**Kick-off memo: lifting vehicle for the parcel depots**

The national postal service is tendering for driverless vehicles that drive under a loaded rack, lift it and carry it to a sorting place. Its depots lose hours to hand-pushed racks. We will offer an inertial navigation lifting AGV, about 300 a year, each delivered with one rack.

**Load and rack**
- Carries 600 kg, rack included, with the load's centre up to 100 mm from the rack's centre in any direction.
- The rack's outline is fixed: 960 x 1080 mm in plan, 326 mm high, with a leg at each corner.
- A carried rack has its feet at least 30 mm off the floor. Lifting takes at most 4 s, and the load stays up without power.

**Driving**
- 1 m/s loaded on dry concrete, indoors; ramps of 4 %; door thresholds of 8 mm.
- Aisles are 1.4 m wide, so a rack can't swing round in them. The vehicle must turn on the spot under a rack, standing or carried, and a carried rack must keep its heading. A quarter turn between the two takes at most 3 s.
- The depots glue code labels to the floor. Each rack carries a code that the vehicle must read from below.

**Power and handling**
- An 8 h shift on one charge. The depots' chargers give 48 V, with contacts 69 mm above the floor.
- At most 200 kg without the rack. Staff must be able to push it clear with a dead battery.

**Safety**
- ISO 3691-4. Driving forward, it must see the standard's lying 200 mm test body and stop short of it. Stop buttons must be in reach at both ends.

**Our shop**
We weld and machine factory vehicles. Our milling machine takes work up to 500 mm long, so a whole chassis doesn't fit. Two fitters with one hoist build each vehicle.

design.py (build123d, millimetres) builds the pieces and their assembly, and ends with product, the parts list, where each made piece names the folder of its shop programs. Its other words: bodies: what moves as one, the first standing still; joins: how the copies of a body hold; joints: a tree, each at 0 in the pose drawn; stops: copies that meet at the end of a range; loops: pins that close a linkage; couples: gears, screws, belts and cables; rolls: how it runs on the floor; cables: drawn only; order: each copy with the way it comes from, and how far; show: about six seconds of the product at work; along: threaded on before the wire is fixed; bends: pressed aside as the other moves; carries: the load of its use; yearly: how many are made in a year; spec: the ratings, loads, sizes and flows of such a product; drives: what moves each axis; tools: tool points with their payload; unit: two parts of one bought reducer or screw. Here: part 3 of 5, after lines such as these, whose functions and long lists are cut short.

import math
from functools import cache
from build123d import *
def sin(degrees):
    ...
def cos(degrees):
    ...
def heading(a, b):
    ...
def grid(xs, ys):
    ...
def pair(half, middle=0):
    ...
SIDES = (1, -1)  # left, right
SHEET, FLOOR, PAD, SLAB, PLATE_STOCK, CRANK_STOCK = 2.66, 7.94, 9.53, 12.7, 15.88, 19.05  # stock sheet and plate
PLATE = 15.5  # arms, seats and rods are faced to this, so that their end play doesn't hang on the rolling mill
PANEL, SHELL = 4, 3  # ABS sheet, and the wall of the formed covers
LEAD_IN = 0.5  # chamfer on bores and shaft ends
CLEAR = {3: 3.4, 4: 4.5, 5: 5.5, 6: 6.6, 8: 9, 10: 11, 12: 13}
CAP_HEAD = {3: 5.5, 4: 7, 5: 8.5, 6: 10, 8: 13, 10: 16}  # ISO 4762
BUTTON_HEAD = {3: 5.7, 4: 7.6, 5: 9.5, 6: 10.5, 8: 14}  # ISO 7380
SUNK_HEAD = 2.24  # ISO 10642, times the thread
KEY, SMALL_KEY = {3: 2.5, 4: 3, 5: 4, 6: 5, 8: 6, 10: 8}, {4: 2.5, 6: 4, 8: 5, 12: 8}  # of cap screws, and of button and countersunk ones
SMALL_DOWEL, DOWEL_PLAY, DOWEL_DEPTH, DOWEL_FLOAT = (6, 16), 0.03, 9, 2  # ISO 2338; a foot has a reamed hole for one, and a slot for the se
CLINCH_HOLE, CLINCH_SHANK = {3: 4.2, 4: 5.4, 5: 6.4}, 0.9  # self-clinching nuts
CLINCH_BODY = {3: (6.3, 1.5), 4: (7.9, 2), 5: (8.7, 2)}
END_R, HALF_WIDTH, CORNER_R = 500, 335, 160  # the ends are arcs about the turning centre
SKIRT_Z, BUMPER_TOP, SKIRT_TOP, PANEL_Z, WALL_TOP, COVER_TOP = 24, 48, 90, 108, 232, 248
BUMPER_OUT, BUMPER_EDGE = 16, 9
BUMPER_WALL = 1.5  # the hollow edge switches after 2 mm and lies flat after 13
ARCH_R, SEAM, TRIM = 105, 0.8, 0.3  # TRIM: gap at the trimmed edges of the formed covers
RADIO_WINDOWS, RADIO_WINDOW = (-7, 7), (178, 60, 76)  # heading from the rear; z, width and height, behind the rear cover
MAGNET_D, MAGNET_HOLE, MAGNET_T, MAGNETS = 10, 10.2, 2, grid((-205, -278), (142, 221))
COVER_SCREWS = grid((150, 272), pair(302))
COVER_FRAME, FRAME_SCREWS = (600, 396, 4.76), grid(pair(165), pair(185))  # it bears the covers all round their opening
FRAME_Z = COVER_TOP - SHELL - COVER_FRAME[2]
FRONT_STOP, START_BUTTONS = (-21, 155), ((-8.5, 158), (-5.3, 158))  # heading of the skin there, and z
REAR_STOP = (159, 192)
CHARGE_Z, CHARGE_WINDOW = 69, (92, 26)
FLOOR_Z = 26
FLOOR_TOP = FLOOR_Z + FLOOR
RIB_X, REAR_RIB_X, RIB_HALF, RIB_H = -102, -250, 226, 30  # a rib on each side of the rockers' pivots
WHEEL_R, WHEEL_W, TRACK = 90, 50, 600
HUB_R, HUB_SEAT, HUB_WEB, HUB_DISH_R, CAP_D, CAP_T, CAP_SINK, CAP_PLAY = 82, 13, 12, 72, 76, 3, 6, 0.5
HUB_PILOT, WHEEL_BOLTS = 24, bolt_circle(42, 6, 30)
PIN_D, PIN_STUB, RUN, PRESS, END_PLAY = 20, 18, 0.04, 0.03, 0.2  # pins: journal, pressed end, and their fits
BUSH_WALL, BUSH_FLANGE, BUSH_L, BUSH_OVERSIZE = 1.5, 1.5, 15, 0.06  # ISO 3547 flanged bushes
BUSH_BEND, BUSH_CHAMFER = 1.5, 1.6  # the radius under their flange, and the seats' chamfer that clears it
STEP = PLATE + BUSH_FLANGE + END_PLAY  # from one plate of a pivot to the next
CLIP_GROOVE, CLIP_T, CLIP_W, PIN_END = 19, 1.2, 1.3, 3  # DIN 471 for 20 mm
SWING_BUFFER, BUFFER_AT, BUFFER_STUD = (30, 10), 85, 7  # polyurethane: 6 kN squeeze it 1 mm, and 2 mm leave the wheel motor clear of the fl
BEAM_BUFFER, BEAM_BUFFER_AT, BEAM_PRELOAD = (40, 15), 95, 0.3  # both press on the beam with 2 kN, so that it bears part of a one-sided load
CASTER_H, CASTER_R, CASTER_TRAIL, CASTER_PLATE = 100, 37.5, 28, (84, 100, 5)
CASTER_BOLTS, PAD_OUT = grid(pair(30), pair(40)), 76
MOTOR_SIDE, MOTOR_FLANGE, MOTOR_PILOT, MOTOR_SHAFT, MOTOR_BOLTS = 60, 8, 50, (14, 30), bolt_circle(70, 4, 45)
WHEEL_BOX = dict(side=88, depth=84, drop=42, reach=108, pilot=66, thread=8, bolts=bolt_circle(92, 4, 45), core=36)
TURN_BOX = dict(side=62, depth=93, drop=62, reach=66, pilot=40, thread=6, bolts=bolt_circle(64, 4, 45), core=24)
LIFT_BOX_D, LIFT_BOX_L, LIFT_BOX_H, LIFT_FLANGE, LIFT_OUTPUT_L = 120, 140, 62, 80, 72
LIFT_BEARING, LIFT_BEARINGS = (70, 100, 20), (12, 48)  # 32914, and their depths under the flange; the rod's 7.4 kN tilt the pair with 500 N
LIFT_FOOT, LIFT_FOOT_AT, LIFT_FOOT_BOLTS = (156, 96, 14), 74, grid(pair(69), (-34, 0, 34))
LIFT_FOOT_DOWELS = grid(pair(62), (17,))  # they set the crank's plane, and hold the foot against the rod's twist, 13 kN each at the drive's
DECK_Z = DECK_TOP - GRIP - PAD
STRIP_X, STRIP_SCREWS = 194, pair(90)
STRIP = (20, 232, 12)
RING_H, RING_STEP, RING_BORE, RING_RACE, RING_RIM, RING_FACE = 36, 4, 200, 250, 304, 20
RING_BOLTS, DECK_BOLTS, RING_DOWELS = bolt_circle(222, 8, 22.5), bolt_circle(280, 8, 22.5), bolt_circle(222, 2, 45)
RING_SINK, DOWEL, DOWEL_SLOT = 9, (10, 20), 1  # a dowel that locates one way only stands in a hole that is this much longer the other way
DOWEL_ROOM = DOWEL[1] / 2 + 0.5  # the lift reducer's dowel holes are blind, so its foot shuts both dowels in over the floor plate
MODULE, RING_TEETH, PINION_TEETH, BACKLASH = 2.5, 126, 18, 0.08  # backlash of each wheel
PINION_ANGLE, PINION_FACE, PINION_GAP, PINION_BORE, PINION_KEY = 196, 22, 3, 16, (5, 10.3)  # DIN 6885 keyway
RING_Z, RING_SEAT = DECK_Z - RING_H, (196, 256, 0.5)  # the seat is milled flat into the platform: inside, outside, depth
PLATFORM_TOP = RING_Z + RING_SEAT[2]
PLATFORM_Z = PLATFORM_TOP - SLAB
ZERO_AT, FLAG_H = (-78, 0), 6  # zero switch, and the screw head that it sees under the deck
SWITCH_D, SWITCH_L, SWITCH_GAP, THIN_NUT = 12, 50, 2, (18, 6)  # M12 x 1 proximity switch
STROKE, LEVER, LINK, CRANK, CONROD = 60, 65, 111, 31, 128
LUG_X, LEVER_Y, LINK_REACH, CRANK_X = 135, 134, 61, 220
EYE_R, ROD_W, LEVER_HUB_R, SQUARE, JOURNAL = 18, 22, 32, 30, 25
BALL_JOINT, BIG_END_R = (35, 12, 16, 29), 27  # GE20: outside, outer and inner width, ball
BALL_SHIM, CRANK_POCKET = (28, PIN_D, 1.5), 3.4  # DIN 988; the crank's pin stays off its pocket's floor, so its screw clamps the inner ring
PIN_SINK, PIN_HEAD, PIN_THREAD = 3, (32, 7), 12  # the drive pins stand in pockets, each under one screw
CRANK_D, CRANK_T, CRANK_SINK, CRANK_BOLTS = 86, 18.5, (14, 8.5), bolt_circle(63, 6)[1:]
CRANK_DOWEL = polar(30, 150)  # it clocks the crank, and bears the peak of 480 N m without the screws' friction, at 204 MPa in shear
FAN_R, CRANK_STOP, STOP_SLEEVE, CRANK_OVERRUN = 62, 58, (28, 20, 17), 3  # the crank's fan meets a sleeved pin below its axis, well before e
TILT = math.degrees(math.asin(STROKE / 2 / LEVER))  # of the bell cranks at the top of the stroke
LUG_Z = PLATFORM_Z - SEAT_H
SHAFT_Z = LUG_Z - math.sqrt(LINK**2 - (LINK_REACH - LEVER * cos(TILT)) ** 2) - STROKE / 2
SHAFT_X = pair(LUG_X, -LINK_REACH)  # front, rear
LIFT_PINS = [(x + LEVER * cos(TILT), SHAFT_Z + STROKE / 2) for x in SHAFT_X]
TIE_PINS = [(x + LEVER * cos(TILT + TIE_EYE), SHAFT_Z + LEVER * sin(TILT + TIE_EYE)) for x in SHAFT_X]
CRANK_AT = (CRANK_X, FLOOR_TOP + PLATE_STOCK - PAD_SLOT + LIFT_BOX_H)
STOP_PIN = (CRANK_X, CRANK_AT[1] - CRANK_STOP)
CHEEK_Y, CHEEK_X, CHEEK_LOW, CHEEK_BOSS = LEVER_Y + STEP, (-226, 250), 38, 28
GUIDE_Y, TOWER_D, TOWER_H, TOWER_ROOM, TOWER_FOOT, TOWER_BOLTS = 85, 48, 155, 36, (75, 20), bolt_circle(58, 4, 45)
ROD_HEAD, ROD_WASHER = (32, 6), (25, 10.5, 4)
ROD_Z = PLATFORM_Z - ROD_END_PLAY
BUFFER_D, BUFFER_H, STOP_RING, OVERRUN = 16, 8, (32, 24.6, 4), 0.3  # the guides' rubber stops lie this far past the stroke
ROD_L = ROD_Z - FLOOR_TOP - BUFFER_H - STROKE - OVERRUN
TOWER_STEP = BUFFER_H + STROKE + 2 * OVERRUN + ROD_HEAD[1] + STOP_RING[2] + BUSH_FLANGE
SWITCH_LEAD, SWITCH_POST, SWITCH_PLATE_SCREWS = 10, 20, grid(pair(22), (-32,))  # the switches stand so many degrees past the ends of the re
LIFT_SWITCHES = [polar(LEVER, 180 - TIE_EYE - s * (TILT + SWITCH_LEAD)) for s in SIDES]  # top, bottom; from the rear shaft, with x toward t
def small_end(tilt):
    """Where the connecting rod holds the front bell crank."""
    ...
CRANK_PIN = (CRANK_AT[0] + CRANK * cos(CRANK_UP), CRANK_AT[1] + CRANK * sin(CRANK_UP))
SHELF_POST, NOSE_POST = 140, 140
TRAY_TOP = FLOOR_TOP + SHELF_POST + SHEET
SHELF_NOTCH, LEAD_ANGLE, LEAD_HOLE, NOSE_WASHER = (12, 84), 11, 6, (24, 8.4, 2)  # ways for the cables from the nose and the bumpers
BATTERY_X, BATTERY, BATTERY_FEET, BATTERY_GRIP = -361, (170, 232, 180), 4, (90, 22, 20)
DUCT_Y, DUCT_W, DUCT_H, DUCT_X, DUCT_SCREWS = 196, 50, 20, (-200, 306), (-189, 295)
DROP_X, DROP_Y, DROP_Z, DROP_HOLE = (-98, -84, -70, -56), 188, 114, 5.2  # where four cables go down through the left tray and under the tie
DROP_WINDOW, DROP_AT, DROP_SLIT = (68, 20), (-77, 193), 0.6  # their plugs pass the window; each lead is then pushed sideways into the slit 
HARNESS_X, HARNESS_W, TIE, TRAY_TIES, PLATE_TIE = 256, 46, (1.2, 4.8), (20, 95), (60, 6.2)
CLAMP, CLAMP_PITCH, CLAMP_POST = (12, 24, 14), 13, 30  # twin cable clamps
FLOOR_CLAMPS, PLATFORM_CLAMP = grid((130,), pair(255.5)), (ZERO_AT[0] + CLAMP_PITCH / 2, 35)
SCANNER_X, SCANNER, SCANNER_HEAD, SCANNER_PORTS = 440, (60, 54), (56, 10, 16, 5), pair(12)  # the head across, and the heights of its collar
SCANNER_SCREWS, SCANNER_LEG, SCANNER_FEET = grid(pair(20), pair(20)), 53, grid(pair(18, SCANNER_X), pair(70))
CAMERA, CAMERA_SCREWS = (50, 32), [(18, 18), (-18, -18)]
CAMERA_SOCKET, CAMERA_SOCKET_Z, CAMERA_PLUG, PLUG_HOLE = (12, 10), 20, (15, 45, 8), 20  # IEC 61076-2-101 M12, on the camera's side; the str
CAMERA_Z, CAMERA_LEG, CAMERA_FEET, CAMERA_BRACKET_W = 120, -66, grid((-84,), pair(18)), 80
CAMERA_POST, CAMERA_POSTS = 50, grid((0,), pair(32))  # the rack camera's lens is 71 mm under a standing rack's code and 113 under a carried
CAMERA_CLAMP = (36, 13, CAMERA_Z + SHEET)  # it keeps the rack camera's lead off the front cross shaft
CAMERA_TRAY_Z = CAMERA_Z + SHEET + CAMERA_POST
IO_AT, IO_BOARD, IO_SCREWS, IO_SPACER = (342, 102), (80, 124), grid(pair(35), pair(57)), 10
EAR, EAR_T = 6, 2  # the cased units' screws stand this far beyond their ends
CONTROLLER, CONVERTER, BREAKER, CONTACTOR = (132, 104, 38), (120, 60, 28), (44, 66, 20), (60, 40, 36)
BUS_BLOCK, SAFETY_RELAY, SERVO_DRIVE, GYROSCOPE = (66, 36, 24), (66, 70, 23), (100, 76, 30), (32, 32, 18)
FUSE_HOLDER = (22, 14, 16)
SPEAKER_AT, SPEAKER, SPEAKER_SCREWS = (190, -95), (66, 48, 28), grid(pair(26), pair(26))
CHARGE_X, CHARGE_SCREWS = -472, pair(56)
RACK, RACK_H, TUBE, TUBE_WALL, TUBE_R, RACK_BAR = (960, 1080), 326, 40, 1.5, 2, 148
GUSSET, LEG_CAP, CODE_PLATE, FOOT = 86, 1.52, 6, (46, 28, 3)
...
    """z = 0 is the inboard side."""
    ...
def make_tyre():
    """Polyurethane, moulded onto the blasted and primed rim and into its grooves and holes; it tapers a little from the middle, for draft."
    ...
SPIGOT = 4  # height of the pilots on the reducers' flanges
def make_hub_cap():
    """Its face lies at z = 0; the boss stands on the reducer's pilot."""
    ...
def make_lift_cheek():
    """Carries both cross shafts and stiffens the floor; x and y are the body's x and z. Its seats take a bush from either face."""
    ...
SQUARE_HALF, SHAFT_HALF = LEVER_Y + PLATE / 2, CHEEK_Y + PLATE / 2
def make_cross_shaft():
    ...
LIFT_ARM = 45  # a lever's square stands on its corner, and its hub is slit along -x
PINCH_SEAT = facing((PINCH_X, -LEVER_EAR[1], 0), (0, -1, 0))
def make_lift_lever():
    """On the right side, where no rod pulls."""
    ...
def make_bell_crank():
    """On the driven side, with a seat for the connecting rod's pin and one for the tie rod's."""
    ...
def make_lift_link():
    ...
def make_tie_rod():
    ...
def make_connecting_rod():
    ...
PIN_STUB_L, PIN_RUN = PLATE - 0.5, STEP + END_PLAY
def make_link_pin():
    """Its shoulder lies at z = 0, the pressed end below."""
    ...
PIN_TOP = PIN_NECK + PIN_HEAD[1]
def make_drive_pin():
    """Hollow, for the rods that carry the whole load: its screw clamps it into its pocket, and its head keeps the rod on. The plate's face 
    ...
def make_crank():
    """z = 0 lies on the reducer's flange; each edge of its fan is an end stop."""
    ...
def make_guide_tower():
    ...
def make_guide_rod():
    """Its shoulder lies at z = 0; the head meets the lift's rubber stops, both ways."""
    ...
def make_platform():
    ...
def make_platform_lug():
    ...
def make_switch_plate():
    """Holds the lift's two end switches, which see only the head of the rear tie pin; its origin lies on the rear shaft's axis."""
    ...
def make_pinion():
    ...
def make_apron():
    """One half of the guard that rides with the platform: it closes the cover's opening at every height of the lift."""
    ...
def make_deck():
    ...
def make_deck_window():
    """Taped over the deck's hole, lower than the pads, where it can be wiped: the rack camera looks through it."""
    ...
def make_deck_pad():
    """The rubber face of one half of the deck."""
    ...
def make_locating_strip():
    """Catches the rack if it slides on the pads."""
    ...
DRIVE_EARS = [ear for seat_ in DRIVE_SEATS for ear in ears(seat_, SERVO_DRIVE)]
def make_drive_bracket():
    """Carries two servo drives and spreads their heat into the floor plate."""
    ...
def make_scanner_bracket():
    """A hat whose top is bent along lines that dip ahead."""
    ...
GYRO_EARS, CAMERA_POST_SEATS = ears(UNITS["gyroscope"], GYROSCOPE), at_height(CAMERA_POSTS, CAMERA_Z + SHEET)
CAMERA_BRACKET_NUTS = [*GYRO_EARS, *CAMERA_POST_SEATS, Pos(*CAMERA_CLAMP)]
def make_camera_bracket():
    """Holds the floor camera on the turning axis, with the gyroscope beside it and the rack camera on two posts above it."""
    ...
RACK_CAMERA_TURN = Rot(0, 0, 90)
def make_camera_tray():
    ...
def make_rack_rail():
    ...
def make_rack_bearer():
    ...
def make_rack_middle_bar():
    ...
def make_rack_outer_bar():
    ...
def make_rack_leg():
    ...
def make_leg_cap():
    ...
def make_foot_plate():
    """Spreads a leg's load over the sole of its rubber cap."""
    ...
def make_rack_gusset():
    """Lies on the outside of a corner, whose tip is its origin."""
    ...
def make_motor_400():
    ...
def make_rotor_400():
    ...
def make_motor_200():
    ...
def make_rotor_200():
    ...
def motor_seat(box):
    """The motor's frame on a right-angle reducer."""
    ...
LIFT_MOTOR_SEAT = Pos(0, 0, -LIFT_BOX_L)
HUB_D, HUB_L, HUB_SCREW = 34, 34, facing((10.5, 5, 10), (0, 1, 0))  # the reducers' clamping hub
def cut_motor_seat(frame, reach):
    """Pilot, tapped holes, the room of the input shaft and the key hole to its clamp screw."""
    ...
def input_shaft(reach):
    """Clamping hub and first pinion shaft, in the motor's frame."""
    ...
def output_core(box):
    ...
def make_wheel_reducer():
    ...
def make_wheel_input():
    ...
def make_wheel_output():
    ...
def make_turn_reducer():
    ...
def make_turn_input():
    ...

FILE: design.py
PINION_SEAT = SLAB + PINION_GAP
TURN_SHAFT_END = PINION_SEAT + PINION_FACE - 0.5


def make_turn_output():
    with BuildPart() as output:
        output_core(TURN_BOX)
        Cylinder(TURN_BOX["core"] / 2, PINION_SEAT, align=ON_BASE)
        Cylinder(PINION_BORE / 2 - 0.01, TURN_SHAFT_END, align=ON_BASE)
        with Locations((0, 0, PINION_SEAT)):
            Box(PINION_KEY[1] - 0.3, PINION_KEY[0] - 0.02, PINION_FACE - 3, align=(Align.MIN, Align.CENTER, Align.MIN))
        drill_blind([(0, 0, TURN_SHAFT_END)], 6, 16)
    return output.part


def make_lift_reducer():
    """The output flange's face lies at z = 0, the foot toward -y."""
    with BuildPart() as case:
        turned([(0, -6), (LIFT_BOX_D / 2, -6), (LIFT_BOX_D / 2, -80), (40, -86), (40, 16 - LIFT_BOX_L), (0, 16 - LIFT_BOX_L)])
        with BuildSketch(Plane(LIFT_MOTOR_SEAT)):
            RectangleRounded(MOTOR_SIDE, MOTOR_SIDE, 5)
        extrude(amount=16)
        with BuildSketch(Plane.XY.offset(-LIFT_FOOT_AT)):
            with Locations((0, -LIFT_BOX_H)):
                Rectangle(LIFT_FOOT[0], LIFT_FOOT[2], align=(Align.CENTER, Align.MIN))
                Rectangle(60, LIFT_BOX_H - 20, align=(Align.CENTER, Align.MIN))
        extrude(amount=LIFT_FOOT[1] / 2, both=True)
        drill([facing((x, -LIFT_BOX_H, y - LIFT_FOOT_AT), (0, 1, 0)) for x, y in LIFT_FOOT_BOLTS], CLEAR[10])
        with BuildSketch(Plane((0, -LIFT_BOX_H, -LIFT_FOOT_AT), (-1, 0, 0), (0, 1, 0))):
            with Locations(*LIFT_FOOT_DOWELS):
                SlotCenterToCenter(DOWEL_SLOT, DOWEL[0] + RUN)
        extrude(amount=DOWEL_ROOM, mode=Mode.SUBTRACT)
        cut_motor_seat(LIFT_MOTOR_SEAT, LIFT_BOX_L)
        drill_blind(AXIS, LIFT_FLANGE + 0.1, LIFT_OUTPUT_L + 0.2)
        drill_blind([(0, 0, 0.2 - depth) for depth in LIFT_BEARINGS], LIFT_BEARING[1] + 0.1, LIFT_BEARING[2] + 0.4)
    return case.part


def make_lift_input():
    return input_shaft(LIFT_BOX_L - LIFT_OUTPUT_L + 10)


def make_lift_output():
    with BuildPart() as output:
        Cylinder(LIFT_FLANGE / 2, LIFT_BEARINGS[0], align=UNDER)
        Cylinder(LIFT_BEARING[0] / 2, LIFT_OUTPUT_L, align=UNDER)
        with Locations(*[(0, 0, -depth) for depth in LIFT_BEARINGS]):
            Cylinder(LIFT_BEARING[1] / 2, LIFT_BEARING[2], align=UNDER)
        Cylinder((HUB_PILOT - RUN) / 2, SPIGOT, align=ON_BASE)
        chamfer(output.edges().group_by(Axis.Z)[-1], LEAD_IN)
        drill_blind(from_below(AXIS, -LIFT_OUTPUT_L), 10.1, 10.5)
        drill_blind(CRANK_BOLTS, 8, 14)
        with BuildSketch():
            with Locations(CRANK_DOWEL):
                SlotCenterToCenter(DOWEL_SLOT, DOWEL[0] + RUN, rotation=heading((0, 0), CRANK_DOWEL))
        extrude(amount=-DOWEL_ROOM, mode=Mode.SUBTRACT)
    return output.part


# ================================================================ bought: casters, bearings and small mechanics
CASTER_AXLE = (-CASTER_TRAIL, CASTER_R - CASTER_H)


def make_caster_plate():
    """Its top lies at z = 0."""
    with BuildPart() as plate:
        with BuildSketch():
            RectangleRounded(*CASTER_PLATE[:2], 8)
        extrude(amount=-CASTER_PLATE[2])
        Cylinder(35, 13, align=UNDER)
        drill(CASTER_BOLTS, CLEAR[8])
        drill_blind([(0, 0, -3)], 20.1, 10)
        drill_blind([(0, 0, -3)], 30.1, 4.2)
    return plate.part


def make_caster_fork():
    with BuildPart() as fork:
        turned([(0, -3.1), (15, -3.1), (15, -7.1), (10, -7.1), (10, -13.05), (35, -13.05), (35, -19), (0, -19)])
        with BuildSketch(Plane.XZ):
            Polygon((26, -19), (-33, -19), (CASTER_AXLE[0] - 15, CASTER_AXLE[1]), (CASTER_AXLE[0] + 11, CASTER_AXLE[1] - 10), align=None)
            with Locations(CASTER_AXLE):
                Circle(16)
                Circle(7.55, mode=Mode.SUBTRACT)
        extrude(amount=6, both=True)
    return fork.part


def make_caster_wheel():
    """Twin wheels on their axle."""
    half = [(7.5, 6.2), (CASTER_R - 3, 6.2), (CASTER_R, 9), (CASTER_R, 24), (CASTER_R - 3, 27), (26, 27), (24, 23), (0, 23)]
    with BuildPart() as wheel:
        turned(half + [(r, -z) for r, z in half[::-1]])
    return wheel.part


def make_ring_inner():
    race, middle = RING_RACE / 2, RING_H / 2
    with BuildPart() as ring:
        turned([(RING_BORE / 2, 0), (race, 0), (race, middle - 4), (race + 4, middle - 4), (race + 4, middle + 4), (race, middle + 4), (race, RING_H - RING_STEP), (RING_BORE / 2, RING_H - RING_STEP)])
        with Locations(*at_height(RING_BOLTS, RING_H - RING_STEP)):
            CounterBoreHole(CLEAR[8] / 2, 7, RING_SINK, RING_H)
        with BuildSketch():
            with Locations(RING_DOWELS[0]):
                Circle((DOWEL[0] + RUN) / 2)
            with Locations(RING_DOWELS[1]):
                SlotCenterToCenter(DOWEL_SLOT, DOWEL[0] + RUN, rotation=heading(*RING_DOWELS))
        extrude(amount=12, mode=Mode.SUBTRACT)
    return ring.part


def make_ring_outer():
    with BuildPart() as ring:
        with BuildSketch(Plane.XY.offset(RING_STEP)):
            add(gear_outline(RING_TEETH, PINION_ANGLE))
        extrude(amount=RING_FACE)
        with Locations((0, 0, RING_STEP)):
            Cylinder(RING_RIM / 2, RING_H - RING_STEP, align=ON_BASE)
        drill([(0, 0)], RING_RACE + 0.1, 3 * RING_H)
        drill([(0, 0, RING_H / 2)], RING_RACE + 8.1, 8.1)
        drill_blind(at_height(DECK_BOLTS, RING_H), 8, 16)
    return ring.part


def make_ball_outer():
    with BuildPart() as ring:
        Cylinder(BALL_JOINT[0] / 2, BALL_JOINT[1])
        Sphere(BALL_JOINT[3] / 2 + 0.05, mode=Mode.SUBTRACT)
    return ring.part


def make_ball_inner():
    with BuildPart() as ring:
        Sphere(BALL_JOINT[3] / 2)
        Box(BALL_JOINT[0], BALL_JOINT[0], BALL_JOINT[2], mode=Mode.INTERSECT)
        drill([(0, 0)], PIN_D)
    return ring.part


def flanged_bush(shaft):
    """The flange's underside lies at z = 0."""
    r, back = shaft / 2, (shaft + BUSH_OVERSIZE) / 2 + BUSH_WALL
    with BuildPart() as bush:
        turned([(r, -BUSH_L), (back, -BUSH_L), (back, 0), (r + 5, 0), (r + 5, BUSH_FLANGE), (r, BUSH_FLANGE)])
        fillet(bush.edges().filter_by(GeomType.CIRCLE).group_by(Axis.Z)[1].sort_by(SortBy.RADIUS)[0], BUSH_BEND)
    return bush.part


def make_circlip():
    with BuildPart() as clip:
        with BuildSketch():
            Circle(12.2)
            with Locations((12, 0)):
                RectangleRounded(5, 11, 2)
            Circle(CLIP_GROOVE / 2, mode=Mode.SUBTRACT)
            Rectangle(20, 2, align=(Align.MIN, Align.CENTER), mode=Mode.SUBTRACT)
        extrude(amount=CLIP_T)
    return clip.part


def grommet(hole, grip):
    """Its collar's underside lies at z = 0; the shank is a little over the hole's size."""
    r, way = hole / 2 + 0.2, hole / 2 - 1.4
    with BuildPart() as sleeve:
        turned([(way, -grip), (r, -grip), (r, 0), (r + 1.8, 0), (r + 1.8, 1.5), (way, 1.5)])
    return sleeve.part


def make_tray_grommet():
    """Its collar's underside lies at z = 0; each of its four ways is slit to the near edge."""
    (length, width), ways = DROP_WINDOW, [(x - DROP_AT[0], DROP_Y - DROP_AT[1]) for x in DROP_X]
    with BuildPart() as sleeve:
        for over, height in ((0.2, -SHEET - 2), (2, 1.5)):
            with BuildSketch():
                RectangleRounded(length + 2 * over, width + 2 * over, 6 + over)
                with Locations(*ways):
                    Circle(DROP_HOLE / 2, mode=Mode.SUBTRACT)
                    Rectangle(DROP_SLIT, width, align=(Align.CENTER, Align.MAX), mode=Mode.SUBTRACT)
            extrude(amount=height)
    return sleeve.part


def make_cable_clamp():
    """The cables run along x."""
    with BuildPart() as clamp:
        Box(*CLAMP, align=ON_BASE)
        drill([facing((0, y, CLAMP[2] / 2), (1, 0, 0)) for y in pair(CLAMP_PITCH / 2)], 6)
        drill(AXIS, CLEAR[4])
    return clamp.part


def cable_tie(width, height):
    """Round a section of that size, which stands on z = 0 across x."""
    with BuildPart() as tie:
        with BuildSketch(Plane.YZ):
            with Locations((0, height / 2)):
                RectangleRounded(width + 2 * TIE[0], height + 2 * TIE[0], TIE[0])
                Rectangle(width, height, mode=Mode.SUBTRACT)
        extrude(amount=TIE[1] / 2, both=True)
        with Locations((0, width / 2 - 4, height)):
            Box(8, 8, 6, align=ON_BASE)
    return tie.part


def stud_buffer(d, height, thread):
    with BuildPart() as buffer:
        Cylinder(d / 2, height, align=ON_BASE)
        Cylinder(thread / 2, BUFFER_STUD, align=UNDER)
    return buffer.part


def spacer(length, thread, flats, stud):
    """A hexagon spacer with a stud below and a tapped hole on top."""
    with BuildPart() as post:
        with BuildSketch():
            RegularPolygon(flats / 2, 6, major_radius=False)
        extrude(amount=length)
        Cylinder(thread / 2, stud, align=UNDER)
        drill_blind([(0, 0, length)], thread, 2.4 * thread)
    return post.part


def bumper_form(inset):
    """The solid edge all round the body: its outside at inset 0, its hollow at inset BUMPER_WALL."""
    with BuildPart() as form:
        add(band(inset - BUMPER_OUT, -inset, SKIRT_Z + inset, BUMPER_TOP - inset))
        fillet([edge for face in form.faces().filter_by(Axis.Z) for edge in face.outer_wire().edges()], BUMPER_EDGE - inset)
    return form.part


def make_bumper_edge():
    """Its ends are sealed."""
    hollow = bumper_form(BUMPER_WALL).split(Plane.YZ.offset(ARCH_R + BUMPER_WALL))
    with BuildPart() as edge:
        add(bumper_form(0))
        split(bisect_by=Plane.YZ.offset(ARCH_R))
        add(hollow, mode=Mode.SUBTRACT)
    return edge.part


def make_rack_foot():
    with BuildPart() as foot:
        with BuildSketch():
            RectangleRounded(FOOT[0], FOOT[0], 5)
        extrude(amount=FOOT[1])
        with BuildSketch(Plane.XY.offset(FOOT[2])):
            RectangleRounded(TUBE - 2 * FOOT_GRIP, TUBE - 2 * FOOT_GRIP, TUBE_R)
        extrude(amount=FOOT[1], mode=Mode.SUBTRACT)
    return foot.part

# ================================================================ bought: electrics
def cased(size, sockets=()):
    """A case on a flange with two ears; sockets are (x, y, z, length, width, height)."""
    with BuildSketch() as flange:
        RectangleRounded(size[0] + 4 * EAR, size[1], 3)
    extrude(flange.sketch, amount=EAR_T)
    Box(*size, align=ON_BASE)
    drill(ears(Location(), size), CLEAR[4])
    for *place, length, width, height in sockets:
        with Locations(tuple(place)):
            Box(length, width, height)


def cut_fins(size, count, y=0, width=None):
    with Locations((0, y, size[2])):
        with GridLocations(size[0] / (count + 1), 0, count, 1):
            Box(size[0] / (count + 1) / 2, width or size[1], 8, mode=Mode.SUBTRACT)


CONTROLLER_PORTS, PORT_Z = (-42, -28, -14, 14, 28, 42), 20  # on the front face; two more on the inboard one
ANTENNA_PORT = (-CONTROLLER[0] / 2, -20, PORT_Z)  # on the rear face, beside the ear's screw


def make_controller():
    with BuildPart() as unit:
        cased(CONTROLLER, [(CONTROLLER[0] / 2, y, PORT_Z, 8, 11, 11) for y in CONTROLLER_PORTS] + [(x, -CONTROLLER[1] / 2, 28, 11, 8, 11) for x in (10, 30)])
        cut_fins(CONTROLLER, 12)
        with Locations(ANTENNA_PORT):
            Cylinder(3, 12, rotation=(0, 90, 0))  # the antenna's socket
    return unit.part


def make_converter():
    with BuildPart() as unit:
        cased(CONVERTER, [(CONVERTER[0] / 2, y, 17, 8, 16, 12) for y in pair(18)] + [(20, CONVERTER[1] / 2, 17, 16, 8, 12)])
        cut_fins(CONVERTER, 11)
    return unit.part


def make_breaker():
    with BuildPart() as unit:
        cased(BREAKER, [(0, -BREAKER[1] / 2 - 4, 11, 8, 12, 14), *((x, 10, BREAKER[2] + 6, 12, 26, 12) for x in pair(14))])
    return unit.part


def make_contactor():
    with BuildPart() as unit:
        cased(CONTACTOR, [(x, 0, CONTACTOR[2] + 6, 14, 14, 12) for x in pair(18)] + [(0, CONTACTOR[1] / 2, 26, 10, 6, 8)])
    return unit.part


def make_bus_block():
    with BuildPart() as unit:
        cased(BUS_BLOCK, [(0, y, BUS_BLOCK[2] + 3, 60, 12, 6) for y in pair(9)] + [(x, 0, BUS_BLOCK[2] + 4, 11, 4, 8) for x in (*pair(7.5), *pair(22.5))])
    return unit.part


def make_fuse_holder():
    with BuildPart() as unit:
        cased(FUSE_HOLDER, [(0, 0, FUSE_HOLDER[2] + 5, 4, 11, 10), *((x, 0, FUSE_HOLDER[2] + 4, 7, 10, 8) for x in pair(7))])
    return unit.part


RELAY_TIER = 11  # height of a third row of terminals, on its rear side


def make_safety_relay():
    """Its logic stands between two rows of terminals."""
    rows = [(0, y, SAFETY_RELAY[2] + 5, 60, 12, 10) for y in pair(28)] + [(0, SAFETY_RELAY[1] / 2 + 4, RELAY_TIER, 60, 8, 10)]
    with BuildPart() as unit:
        cased(SAFETY_RELAY, rows + [(0, 0, SAFETY_RELAY[2] + 11, SAFETY_RELAY[0], 42, 22)])
    return unit.part


DRIVE_PORTS = (-36, -12, 12, 36)  # motor, encoder, control, supply


def make_servo_drive():
    with BuildPart() as unit:
        cased(SERVO_DRIVE, [(x, 0, SERVO_DRIVE[2], 16, 24, 8) for x in DRIVE_PORTS])
        for y in pair(28):
            cut_fins(SERVO_DRIVE, 9, y, 20)
    return unit.part


def make_gyroscope():
    with BuildPart() as unit:
        cased(GYROSCOPE, [(0, 0, GYROSCOPE[2], 10, 10, 8)])
    return unit.part


BATTERY_PLUGS, BATTERY_PLUG = [(55, -60), (55, 60), (-55, 0)], (36, 30, 16)  # power, management, charging


def make_battery():
    """It stands on two rubber rails at z = 0, and has a grip in each end."""
    with BuildPart() as pack:
        with Locations((0, 0, BATTERY_FEET)):
            Box(*BATTERY, align=ON_BASE)
        fillet(pack.edges(), 5)
        with Locations(*grid((0,), pair(90))):
            Box(BATTERY[0] - 20, 20, BATTERY_FEET, align=ON_BASE)
        with Locations(*at_height(BATTERY_PLUGS, BATTERY[2] + BATTERY_FEET)):
            Box(*BATTERY_PLUG, align=ON_BASE)
        grips = [facing((0, s * BATTERY[1] / 2, BATTERY[2] + BATTERY_FEET - BATTERY_GRIP[1]), (0, s, 0), (1, 0, 0)) for s in SIDES]
        cut_box(grips, *BATTERY_GRIP[:2], 2 * BATTERY_GRIP[2], 6)
    return pack.part


def make_charge_block():
    """Its contacts look toward -x."""
    with BuildPart() as block:
        Box(28, 2 * CHARGE_SCREWS[0] + 16, 6, align=ON_BASE)
        Box(28, CHARGE_WINDOW[0], 62, align=ON_BASE)
        with Locations(*[(0, y, CHARGE_Z - FLOOR_TOP) for y in pair(24)]):
            Box(END_R + CHARGE_X - 2, 36, CHARGE_WINDOW[1] - 4, align=(Align.MAX, Align.CENTER, Align.CENTER))
        drill(grid((0,), CHARGE_SCREWS), CLEAR[6])
    return block.part


def make_scanner():
    with BuildPart() as scanner:
        with BuildSketch():
            RectangleRounded(SCANNER[0], SCANNER[0], 6)
        extrude(amount=SCANNER[1])
        r, (sill, lintel, top) = SCANNER_HEAD[0] / 2, (SCANNER[1] + sum(SCANNER_HEAD[1:k]) for k in (2, 3, 4))
        turned([(0, SCANNER[1]), (r, SCANNER[1]), (r, sill), (r - 2, sill), (r - 4, lintel), (r - 3, lintel), (r - 3, top), (0, top)])
        with Locations(*[(-SCANNER[0] / 2, y, 20) for y in SCANNER_PORTS]):
            Cylinder(6, 12, rotation=(0, 90, 0))
        drill_blind(from_below(SCANNER_SCREWS, 0), 3, 8)
    return scanner.part


CAMERA_PORT = facing((0, -CAMERA[0] / 2 - CAMERA_SOCKET[1], CAMERA_SOCKET_Z), (0, -1, 0))  # the end of the socket


def make_camera():
    """Its back lies at z = 0; six LEDs stand round the lens."""
    with BuildPart() as camera:
        with BuildSketch():
            RectangleRounded(CAMERA[0], CAMERA[0], 5)
        extrude(amount=CAMERA[1])
        with Locations((0, 0, CAMERA[1])):
            Cylinder(9, 8, align=ON_BASE)
            with PolarLocations(18, 6):
                Cylinder(2.5, 3, align=ON_BASE)
        with Locations(CAMERA_PORT):
            Cylinder(CAMERA_SOCKET[0] / 2, CAMERA_SOCKET[1], align=UNDER)
        drill_blind(from_below(CAMERA_SCREWS, 0), 3, 8)
    return camera.part


def make_camera_plug():
    """The end of the camera's socket lies at z = 0."""
    (across, length, thread), socket = CAMERA_PLUG, CAMERA_SOCKET[0] / 2
    with BuildPart() as plug:
        turned([(0, 0), (socket, 0), (socket, -thread), (across / 2, -thread), (across / 2, 4), (6, 5), (6, 24), (4, length - thread), (0, length - thread)])
    return plug.part


def make_speaker():
    with BuildPart() as speaker:
        with BuildSketch():
            RectangleRounded(SPEAKER[0], SPEAKER[0], 6)
        extrude(amount=EAR_T)
        turned([(0, 0), (28, 0), (28, 6), (17, 16), (17, SPEAKER[2]), (0, SPEAKER[2])])
        Cone(SPEAKER[1] / 2, 8, 10, align=ON_BASE, mode=Mode.SUBTRACT)
        drill(SPEAKER_SCREWS, CLEAR[4])
    return speaker.part


def make_proximity_switch():
    """Its sensing face lies at z = 0."""
    with BuildPart() as switch:
        Cylinder(SWITCH_D / 2, SWITCH_L, align=UNDER)
    return switch.part


STOP_DEPTH, BUTTON_DEPTH = 36, 24  # behind the panel


def make_stop_button():
    with BuildPart() as button:
        turned([(0, -STOP_DEPTH), (10, -STOP_DEPTH), (10, -18), (11, -18), (11, 0), (15, 0), (15, 9), (11, 11), (11, 18), (20, 21), (20, 28), (17, 32), (9, 34), (0, 34.5)])
    return button.part


def make_push_button():
    with BuildPart() as button:
        turned([(0, -BUTTON_DEPTH), (7, -BUTTON_DEPTH), (7, -14), (8, -14), (8, 0), (9.5, 0), (9, 2), (6.5, 2), (6.5, 1.5), (0, 1.5)])
    return button.part


def make_service_socket():
    """With its cap on."""
    with BuildPart() as socket:
        turned([(0, -BUTTON_DEPTH), (7, -BUTTON_DEPTH), (7, -14), (8, -14), (8, 0), (9.5, 0), (9.5, 5), (8.5, 6), (0, 6)])
    return socket.part


# ================================================================ bought: fasteners
def cut_socket(flats, top, depth):
    with BuildSketch(Plane.XY.offset(top)) as hexagon:
        RegularPolygon(flats / 2, 6, major_radius=False)
    extrude(hexagon.sketch, amount=-depth, mode=Mode.SUBTRACT)


@cache
def screw(standard, d, length):
    """ISO 4762 cap, ISO 7380 button or ISO 10642 countersunk screw."""
    r = d / 2
    if standard == 4762:
        head, top, key = [(r, 0), (CAP_HEAD[d] / 2, 0), (CAP_HEAD[d] / 2, 0.9 * d), (0.45 * CAP_HEAD[d], d)], d, KEY[d]
    elif standard == 7380:
        head, top, key = [(r, 0), (BUTTON_HEAD[d] / 2, 0), (BUTTON_HEAD[d] / 2, 0.08 * d), (0.42 * BUTTON_HEAD[d], 0.3 * d), (0.24 * BUTTON_HEAD[d], 0.55 * d)], 0.55 * d, SMALL_KEY[d]
    else:
        head, top, key = [(r, r - SUNK_HEAD * r), (SUNK_HEAD * r, 0)], 0, SMALL_KEY[d]
    with BuildPart() as bolt:
        turned([(0, -length), (r - 0.1 * d, -length), (r, 0.1 * d - length), *head, (0, top)])
        cut_socket(key, top, 0.45 * d)
    return bolt.part


def nut(d, flats, height):
    with BuildPart() as hexagon:
        with BuildSketch():
            RegularPolygon(flats / 2, 6, major_radius=False)
            Circle(d / 2, mode=Mode.SUBTRACT)
        extrude(amount=height)
    return hexagon.part


def clinch_nut(d):
    """Its body stands on the sheet at z = 0."""
    (across, height), shank = CLINCH_BODY[d], CLINCH_HOLE[d] / 2
    with BuildPart() as nut_:
        turned([(d / 2, -CLINCH_SHANK), (shank, -CLINCH_SHANK), (shank, 0), (across / 2, 0), (across / 2, height), (d / 2, height)])
    return nut_.part


def slab(size):
    with BuildPart() as block:
        Box(*size, align=ON_BASE)
    return block.part


def disc(outside, inside, height):
    """Washers, rings, dowels and magnets."""
    with BuildPart() as ring:
        Cylinder(outside / 2, height, align=ON_BASE)
        if inside:
            drill(AXIS, inside, 2 * height)
    return ring.part


# ================================================================ places of the copies
def lifted(frames, z):
    return [frame * Pos(0, 0, z) for frame in frames]


def flipped(frames, z):
    return [frame * Pos(0, 0, z) * Rot(180, 0, 0) for frame in frames]


def pattern(frames, points, z=0):
    return [frame * Pos(x, y, z) for frame in frames for x, y in points]


def rod_between(a, b, y, side):
    """The frame of a rod from pin a toward pin b, with its bushes' flanges toward that side."""
    return facing((a[0], y, a[1]), (0, side, 0), (b[0] - a[0], 0, b[1] - a[1]))


HERE, TURNED = Location(), Rot(0, 0, 180)
CORNERS = grid((0, 1), SIDES)  # cross shaft and side of each lever, link and lug
INPUTS = [*(box * motor_seat(WHEEL_BOX) for box in WHEEL_BOXES), LIFT_BOX * LIFT_MOTOR_SEAT, TURN_PLACE * motor_seat(TURN_BOX)]  # left, right, lift, turn
MOTORS = [frame * Rot(0, 0, plugs) for frame, plugs in zip(INPUTS, (180, 0, 90, 0))]
LIFT_MOTOR, TURN_MOTOR = MOTORS[2:]
CASTER_TOPS = at_height(CASTERS, CASTER_H)
LEVERS = [facing((SHAFT_X[k], s * LEVER_Y, SHAFT_Z), (0, 1, 0), (cos(TILT + LIFT_ARM), 0, sin(TILT + LIFT_ARM))) for k, s in CORNERS]
LINKS = [rod_between(LIFT_PINS[k], (pair(LUG_X)[k], LUG_Z), s * (LEVER_Y - STEP), s) for k, s in CORNERS]
TIE_ROD, CONROD_PLACE = rod_between(*TIE_PINS, CHEEK_Y, -1), rod_between(small_end(TILT), CRANK_PIN, CHEEK_Y, -1)
LINK_PINS = [  # 1 to 4 in the lift arms, 5 to 8 in the lugs, 9 in the left cheek as the crank's stop
    *(facing((LIFT_PINS[k][0], s * (LEVER_Y - PLATE / 2), LIFT_PINS[k][1]), (0, -s, 0)) for k, s in CORNERS),
    *lifted(LUGS, PLATE / 2),
    facing((STOP_PIN[0], CHEEK_Y - PLATE / 2, STOP_PIN[1]), (0, -1, 0), DOWN),
]
DRIVE_PINS = [facing((x, SQUARE_HALF, z), (0, 1, 0)) for x, z in (*TIE_PINS, small_end(TILT), CRANK_PIN)]  # 1 and 2 for the tie rod, 3 and 4 for the connecting rod
ROD_BUSHES = pattern(LINKS, [(0, 0), (LINK, 0)], PLATE / 2) + pattern([TIE_ROD], [(0, 0), (2 * LUG_X, 0)], PLATE / 2) + lifted([CONROD_PLACE], PLATE / 2)
SHAFT_BUSHES = [facing((x, s * (CHEEK_Y - PLATE / 2), SHAFT_Z), (0, -s, 0)) for s in SIDES for x in SHAFT_X]
TOWERS = at_height(GUIDES, FLOOR_TOP)
SWITCH_PLATE = facing((SHAFT_X[1], SHAFT_HALF + SWITCH_POST, SHAFT_Z), (0, 1, 0), (-1, 0, 0))
SWITCH_SEATS = [*flipped(pattern([SWITCH_PLATE], LIFT_SWITCHES), 0), Pos(*ZERO_AT, PLATFORM_TOP)]  # the face under each front nut
SWITCH_REACH, SWITCH_GRIP = [SHAFT_HALF + SWITCH_POST - SQUARE_HALF - PIN_TOP - SWITCH_GAP] * 2 + [DECK_Z - PLATFORM_TOP - FLAG_H - SWITCH_GAP], [SHEET, SHEET, SLAB]
CAMERAS = [facing((0, 0, CAMERA_Z), DOWN, (0, 1, 0)), Pos(0, 0, CAMERA_TRAY_Z + SHEET) * RACK_CAMERA_TURN]  # floor, with its socket to the rear; rack, with it ahead
CAMERA_PLUGS = [camera_ * CAMERA_PORT for camera_ in CAMERAS]
BIG_END = CONROD_PLACE * Pos(CONROD, 0, CHEEK_Y - SQUARE_HALF - BALL_SHIM[2] - BALL_JOINT[2] / 2)
SERVO_DRIVES = [bracket * seat_ for bracket in DRIVE_BRACKETS for seat_ in DRIVE_SEATS]
STOP_BUTTONS, STOP_GRIP = [on_nose(*FRONT_STOP), on_skin(*REAR_STOP)], [SHELL + 0.25, PANEL + SHEET + 0.25]
PUSH_BUTTONS = [on_nose(*button) for button in START_BUTTONS]
STOP_NUT, BUTTON_NUT = (22, 27, 5), (16, 19, 3)
GROMMETS = flipped(BUMPER_LEADS.values(), -PANEL - SHEET - 0.03)
CLAMP_POSTS = [facing((*PLATFORM_CLAMP, PLATFORM_Z), DOWN, (0, 1, 0)), DUCT_REAR[0] * Pos(0, 0, SHEET)]  # the second also holds the left tray down
CLAMPS = at_height(FLOOR_CLAMPS, FLOOR_TOP) + lifted(CLAMP_POSTS, CLAMP_POST) + [Pos(*CAMERA_CLAMP)]  # left and right wheel leads, platform leads, turn motor leads, rack camera lead
COVER_PLACES = pattern([HERE, TURNED], COVER_SCREWS, COVER_TOP)
CLINCHED = {  # the sheets with M4 nuts, and the face that each screw enters
    **{f"{name} wall-1": lifted(WALL_SCREWS[end], -PANEL - 0.02) for name, end in zip(("Front", "Rear"), SIDES)},
    **{f"Cover bracket-{k}": [at] for k, at in enumerate(lifted(COVER_PLACES, -SHELL), 1)},
    **{f"Drive bracket-{k}": [bracket * at for at in DRIVE_EARS] for k, bracket in enumerate(DRIVE_BRACKETS, 1)},
    "Camera bracket-1": CAMERA_BRACKET_NUTS, "Battery tray-1": WING_UNITS + DUCT_REAR, "Front shelf-1": SHELF_UNITS + DUCT_FRONT, "Harness plate-1": HARNESS_SCREWS,
    "Cable tray-1": at_height(FRAME_SCREWS[::2], FRAME_Z), "Power tray-1": at_height(FRAME_SCREWS[1::2], FRAME_Z),
}
CLINCH_NUTS = [(sheet, at) for sheet, faces in CLINCHED.items() for at in flipped(faces, -SHEET)]
ANTENNA_PLACE = on_skin(180 + RADIO_WINDOWS[0], RADIO_WINDOW[0], PANEL + 0.1) * Rot(180, 0, 0)
IO_PLACE = Pos(*IO_AT, TRAY_TOP + IO_SPACER)
RACK_MID = RACK_TOP - TUBE / 2
GUSSETS = [
    facing((sx * (RACK[0] + LEG_CAP * end) / 2, sy * (RACK[1] + LEG_CAP * (1 - end)) / 2, RACK_TOP), way.cross(Vector(DOWN)), way)
    for sx, sy in grid(SIDES, SIDES) for end, way in enumerate((Vector(-sx, 0), Vector(0, -sy)))
]

if __name__ == "__main__":
    cover_bracket, wheel_guard, top_cover, bumper_edge = make_cover_bracket(), make_wheel_guard(), make_top_cover(), make_bumper_edge()
    light_lens, light_board, front_panel, nose_washer = make_light_lens(), make_light_board(), make_front_panel(), disc(*NOSE_WASHER)
    cross_rib, swing_buffer, guide_buffer, small_dowel = make_cross_rib(), stud_buffer(*SWING_BUFFER, 8), stud_buffer(BUFFER_D, BUFFER_H, 6), disc(SMALL_DOWEL[0], 0, SMALL_DOWEL[1])
    lift_lever, drive_pin, switch_post, camera_post = make_lift_lever(), make_drive_pin(), spacer(SWITCH_POST, 5, 8, 8), spacer(CAMERA_POST, 4, 7, 6)
    wall_grommet, cable_clamp, tray_tie = grommet(LEAD_HOLE, PANEL + SHEET - 0.5), make_cable_clamp(), cable_tie(DUCT_W, DUCT_H)
    beam_buffer = stud_buffer(*BEAM_BUFFER, 8)
    apron, stop_ring, clamp_post, sheet_nut, strap_nut, board_nut = make_apron(), disc(*STOP_RING), spacer(CLAMP_POST, 4, 7, 8), clinch_nut(4), clinch_nut(5), clinch_nut(3)
    rocker, caster_pad, pivot_seat, pivot_pin = make_rocker(), make_caster_pad(), make_pivot_seat(), make_pivot_pin()
    wheel_hub, tyre, hub_cap = make_wheel_hub(), make_tyre(), make_hub_cap()
    caster_plate, caster_fork, caster_wheel = make_caster_plate(), make_caster_fork(), make_caster_wheel()
    motor_400, rotor_400 = make_motor_400(), make_rotor_400()
    wheel_reducer, wheel_input, wheel_output = make_wheel_reducer(), make_wheel_input(), make_wheel_output()
    lift_cheek, cross_shaft, bell_crank, lift_link, link_pin = make_lift_cheek(), make_cross_shaft(), make_bell_crank(), make_lift_link(), make_link_pin()
    guide_tower, guide_rod, platform_lug, circlip = make_guide_tower(), make_guide_rod(), make_platform_lug(), make_circlip()
    pin_bush, shaft_bush, deck_pad, locating_strip = flanged_bush(PIN_D), flanged_bush(JOURNAL), make_deck_pad(), make_locating_strip()
    drive_bracket, servo_drive, camera, camera_plug = make_drive_bracket(), make_servo_drive(), make_camera(), make_camera_plug()
    proximity_switch, stop_button, push_button = make_proximity_switch(), make_stop_button(), make_push_button()
    shelf_post, nose_post, board_spacer = spacer(SHELF_POST, 6, 10, 7), spacer(NOSE_POST, 8, 13, 8), spacer(IO_SPACER, 3, 5.5, 5)
    switch_nut, stop_nut, button_nut = nut(SWITCH_D, *THIN_NUT), nut(*STOP_NUT), nut(*BUTTON_NUT)
    magnet, dowel, rod_washer = disc(MAGNET_D, 0, MAGNET_T), disc(DOWEL[0], 0, DOWEL[1]), disc(*ROD_WASHER)
    rack_rail, rack_bearer, rack_middle_bar, rack_outer_bar = make_rack_rail(), make_rack_bearer(), make_rack_middle_bar(), make_rack_outer_bar()
    rack_leg, leg_cap, foot_plate, rack_gusset, rack_foot = make_rack_leg(), make_leg_cap(), make_foot_plate(), make_rack_gusset(), make_rack_foot()

    assembly = Compound(children=[
        HERE * make_floor_plate(),  # Floor plate-1
        *[facing((x, 0, FLOOR_TOP), (1, 0, 0), (0, 1, 0)) * cross_rib for x in (RIB_X, REAR_RIB_X)],  # Cross rib
        Pos(*PAD_AT, FLOOR_TOP) * make_motor_pad(),  # Motor pad-1
        HERE * make_front_wall(),  # Front wall-1
        HERE * make_rear_wall(),  # Rear wall-1
        *[half * Pos(x, math.copysign(HALF_WIDTH - PANEL - SHEET, y), COVER_TOP - SHELL) * (HERE if y > 0 else TURNED) * cover_bracket for half in (HERE, TURNED) for x, y in COVER_SCREWS],  # Cover bracket
        *[at * wheel_guard for at in (HERE, TURNED)],  # Wheel guard
        *[at * screw(4762, 5, 10) for at in at_height(GUARD_FEET, FLOOR_TOP + SHEET)],  # Guard screw, thread lock
        *[at * swing_buffer for at in at_height(BUFFERS, FLOOR_TOP)],  # Swing buffer
        *[at * beam_buffer for at in at_height(BEAM_BUFFERS, FLOOR_TOP)],  # Beam buffer
        *[at * guide_buffer for at in TOWERS],  # Rubber buffer
        *[at * small_dowel for at in at_height(FLOOR_DOWELS, FLOOR_Z)],  # Floor dowel

        *[at * rocker for at in PIVOTS[:2]],  # Rocker
        PIVOTS[2] * make_caster_beam(),  # Caster beam-1
        *[at * pivot_pin for at in PIVOTS],  # Pivot pin
        *[at * pivot_seat for at in SEATS],  # Pivot seat
        *[at * pin_bush for at in lifted(SEATS, PLATE / 2)],  # Pivot bush
        *[at * screw(4762, 8, 20) for place in SEATS for at in foot_screws(place)],  # Seat screw, thread lock
        *[at * (HERE if at.position.Y > 0 else TURNED) * caster_pad for at in CASTER_TOPS],  # Caster pad
        *[at * caster_plate for at in CASTER_TOPS],  # Caster plate
        *[at * caster_fork for at in CASTER_TOPS],  # Caster fork
        *[at * upright(CASTER_AXLE[0], 0, CASTER_AXLE[1]) * caster_wheel for at in CASTER_TOPS],  # Caster wheel
        *[at * screw(4762, 8, 16) for at in flipped(pattern(CASTER_TOPS, CASTER_BOLTS), -CASTER_PLATE[2])],  # Caster screw, thread lock
        *[at * wheel_reducer for at in WHEEL_BOXES],  # Wheel reducer
        *[at * wheel_input for at in INPUTS[:2]],  # Wheel reducer input
        *[at * wheel_output for at in WHEEL_BOXES],  # Wheel reducer output
        *[at * screw(4762, 8, 30) for at in pattern(WHEEL_BOXES, WHEEL_BOX["bolts"], PLATE)],  # Reducer screw, thread lock
        *[at * motor_400 for at in MOTORS[:3]],  # Servo motor
        *[at * rotor_400 for at in MOTORS[:3]],  # Servo rotor
        *[at * screw(4762, 5, 16) for at in flipped(pattern(MOTORS, MOTOR_BOLTS), -MOTOR_FLANGE)],  # Motor screw, thread lock
        *[at * HUB_SCREW * screw(4762, 4, 12) for at in INPUTS],  # Clamp screw
        *[at * wheel_hub for at in WHEELS],  # Wheel hub
        *[at * tyre for at in WHEELS],  # Tyre
        *[at * screw(4762, 8, 25) for at in pattern(WHEELS, WHEEL_BOLTS, HUB_FACE)],  # Wheel screw, thread lock
        *[at * hub_cap for at in lifted(WHEELS, WHEEL_W - CAP_SINK)],  # Hub cap
        *[at * screw(10642, 6, 40) for at in lifted(WHEELS, WHEEL_W - CAP_SINK)],  # Cap screw, thread lock

        *[upright(0, s * CHEEK_Y, 0) * lift_cheek for s in SIDES],  # Lift cheek
        *[at * shaft_bush for at in SHAFT_BUSHES],  # Shaft bush
        *[at * screw(10642, 8, 20) for at in from_below(CHEEK_BOLTS, FLOOR_Z)],  # Cheek screw, thread lock
        *[upright(x, 0, SHAFT_Z, TILT) * cross_shaft for x in SHAFT_X],  # Cross shaft
        *[at * bell_crank for at in LEVERS[::2]],  # Bell crank
        *[at * lift_lever for at in LEVERS[1::2]],  # Lift lever
        *[at * PINCH_SEAT * screw(4762, 8, 30) for at in LEVERS],  # Pinch screw, thread lock
        *[at * lift_link for at in LINKS],  # Lift link
        TIE_ROD * make_tie_rod(),  # Tie rod-1
        CONROD_PLACE * make_connecting_rod(),  # Connecting rod-1
        BIG_END * make_ball_outer(),  # Spherical bearing outer-1
        BIG_END * make_ball_inner(),  # Spherical bearing inner-1
        DRIVE_PINS[3] * disc(*BALL_SHIM),  # Bearing shim-1
        *[at * pin_bush for at in ROD_BUSHES],  # Rod bush
        *[at * link_pin for at in LINK_PINS],  # Link pin
        *[at * circlip for at in lifted(LINK_PINS, PIN_RUN + 0.05)],  # Circlip
        LINK_PINS[8] * disc(*STOP_SLEEVE),  # Stop sleeve-1
        *[at * drive_pin for at in DRIVE_PINS],  # Drive pin
        *[at * screw(10642, PIN_THREAD, 40) for at in lifted(DRIVE_PINS, PIN_TOP)],  # Drive pin screw, thread lock
        LIFT_BOX * make_lift_reducer(),  # Lift reducer-1
        INPUTS[2] * make_lift_input(),  # Lift reducer input-1
        CRANK_PLACE * make_lift_output(),  # Lift reducer output-1

        *[at * screw(4762, 10, 25) for at in pattern([Pos(*PAD_AT)], LIFT_FOOT_BOLTS, CRANK_AT[1] - LIFT_BOX_H + LIFT_FOOT[2])],  # Foot screw, thread lock
        *[at * dowel for at in pattern([Pos(*PAD_AT)], LIFT_FOOT_DOWELS, CRANK_AT[1] - LIFT_BOX_H - DOWEL[1] / 2)],  # Foot dowel
        CRANK_PLACE * make_crank(),  # Crank-1
        CRANK_PLACE * Pos(*CRANK_DOWEL, -DOWEL[1] / 2) * dowel,  # Crank dowel-1
        *[at * screw(4762, 8, 20) for at in pattern([CRANK_PLACE], CRANK_BOLTS, CRANK_T - CRANK_SINK[1])],  # Crank screw, thread lock
        *[at * guide_tower for at in TOWERS],  # Guide tower
        *[at * shaft_bush for at in flipped(TOWERS, TOWER_STEP) + lifted(TOWERS, TOWER_H)],  # Guide bush
        *[at * screw(10642, 8, 20) for at in from_below(TOWER_SCREWS, FLOOR_Z)],  # Tower screw, thread lock
        *[at * guide_rod for at in at_height(GUIDES, ROD_Z)],  # Guide rod
        *[at * stop_ring for at in at_height(GUIDES, ROD_Z - ROD_L + ROD_HEAD[1])],  # Stop ring
        *[at * rod_washer for at in at_height(GUIDES, PLATFORM_TOP)],  # Rod washer
        *[at * screw(4762, 10, 25) for at in at_height(GUIDES, PLATFORM_TOP + ROD_WASHER[2])],  # Rod screw, thread lock
        Pos(0, 0, PLATFORM_Z) * make_platform(),  # Platform-1
        *[at * platform_lug for at in LUGS],  # Platform lug
        *[at * small_dowel for at in at_height(PLATFORM_DOWELS, PLATFORM_Z - SMALL_DOWEL[1] / 2)],  # Lug dowel
        *[at * screw(4762, 8, 25) for at in at_height(LUG_SCREWS, PLATFORM_TOP)],  # Lug screw, thread lock
        *[at * switch_post for at in pattern([SWITCH_PLATE], SWITCH_PLATE_SCREWS, -SWITCH_POST)],  # Switch post
        SWITCH_PLATE * make_switch_plate(),  # Switch plate-1
        *[at * screw(4762, 5, 10) for at in pattern([SWITCH_PLATE], SWITCH_PLATE_SCREWS, SHEET)],  # Switch plate screw, thread lock
        *[at * proximity_switch for at in lifted(SWITCH_SEATS[:2], SWITCH_REACH[0])],  # Safety proximity switch
        SWITCH_SEATS[2] * Pos(0, 0, SWITCH_REACH[2]) * proximity_switch,  # Proximity switch-1
        *[at * Pos(0, 0, z) * switch_nut for at, grip in zip(SWITCH_SEATS, SWITCH_GRIP) for z in (0, -grip - THIN_NUT[1])],  # Switch nut

        Pos(0, 0, RING_Z) * make_ring_inner(),  # Slewing ring inner-1
        Pos(0, 0, RING_Z) * make_ring_outer(),  # Slewing ring outer-1
        *[at * dowel for at in at_height(RING_DOWELS, RING_Z - DOWEL[1] / 2)],  # Ring dowel
        *[at * screw(4762, 8, 35) for at in at_height(RING_BOLTS, DECK_Z - RING_STEP - RING_SINK)],  # Ring screw, thread lock
        TURN_PLACE * make_turn_reducer(),  # Turn reducer-1
        INPUTS[3] * make_turn_input(),  # Turn reducer input-1
        PINION_PLACE * make_turn_output(),  # Turn reducer output-1
        *[at * screw(10642, 6, 20) for at in at_height(TURN_SCREWS, PLATFORM_TOP)],  # Turn reducer screw, thread lock
        TURN_MOTOR * make_motor_200(),  # Turn motor-1
        TURN_MOTOR * make_rotor_200(),  # Turn rotor-1
        PINION_PLACE * Pos(0, 0, PINION_SEAT) * make_pinion(),  # Pinion-1
        PINION_PLACE * Pos(0, 0, PINION_SEAT + PINION_FACE) * disc(24, 6.6, 2),  # Pinion washer-1
        PINION_PLACE * Pos(0, 0, PINION_SEAT + PINION_FACE + 2) * screw(7380, 6, 12),  # Pinion screw, thread lock-1
        *[at * apron for at in (HERE, TURNED)],  # Apron
        *[half * at * screw(7380, 4, 8) for half in (HERE, TURNED) for at in APRON_SCREWS],  # Apron screw, thread lock
        Pos(0, 0, DECK_Z) * make_deck(),  # Deck-1
        Pos(0, 0, DECK_Z + PAD) * make_deck_window(),  # Deck window-1
        *[at * screw(10642, 8, 20) for at in at_height(DECK_BOLTS, DECK_Z + PAD)],  # Deck screw, thread lock
        facing((*ZERO_AT, DECK_Z), DOWN) * screw(4762, 6, 8),  # Zero flag screw, thread lock-1
        *[at * deck_pad for at in lifted([HERE, TURNED], DECK_Z + PAD)],  # Deck pad
        *[Pos(x, 0, DECK_Z + PAD) * locating_strip for x in pair(STRIP_X)],  # Locating strip
        *[at * screw(10642, 6, 20) for at in at_height(STRIP_HOLES, DECK_Z + PAD + STRIP[2])],  # Strip screw, thread lock

        HERE * make_camera_bracket(),  # Camera bracket-1
        *[at * screw(4762, 5, 10) for at in at_height(CAMERA_FEET, FLOOR_TOP + SHEET)],  # Camera bracket screw, thread lock
        *[at * camera_post for at in CAMERA_POST_SEATS],  # Camera post
        Pos(0, 0, CAMERA_TRAY_Z) * make_camera_tray(),  # Camera tray-1
        *[at * screw(7380, 4, 8) for at in at_height(CAMERA_POSTS, CAMERA_TRAY_Z + SHEET)],  # Camera tray screw, thread lock
        *[at * camera for at in CAMERAS],  # Code camera
        *[at * camera_plug for at in CAMERA_PLUGS],  # Camera plug
        *[at * screw(4762, 3, 8) for at in flipped(pattern(CAMERAS, CAMERA_SCREWS), -SHEET)],  # Camera screw, thread lock
        UNITS["gyroscope"] * make_gyroscope(),  # Gyroscope-1
        HERE * make_scanner_bracket(),  # Scanner bracket-1
        *[at * screw(7380, 4, 8) for at in at_height(SCANNER_FEET, FLOOR_TOP + SHEET)],  # Scanner bracket screw, thread lock
        SCANNER_PLACE * make_scanner(),  # Laser scanner-1
        *[at * screw(4762, 3, 8) for at in flipped(pattern([SCANNER_PLACE], SCANNER_SCREWS), -SHEET)],  # Scanner screw, nylon patch
        Pos(*SPEAKER_AT, FLOOR_TOP) * make_speaker(),  # Speaker-1
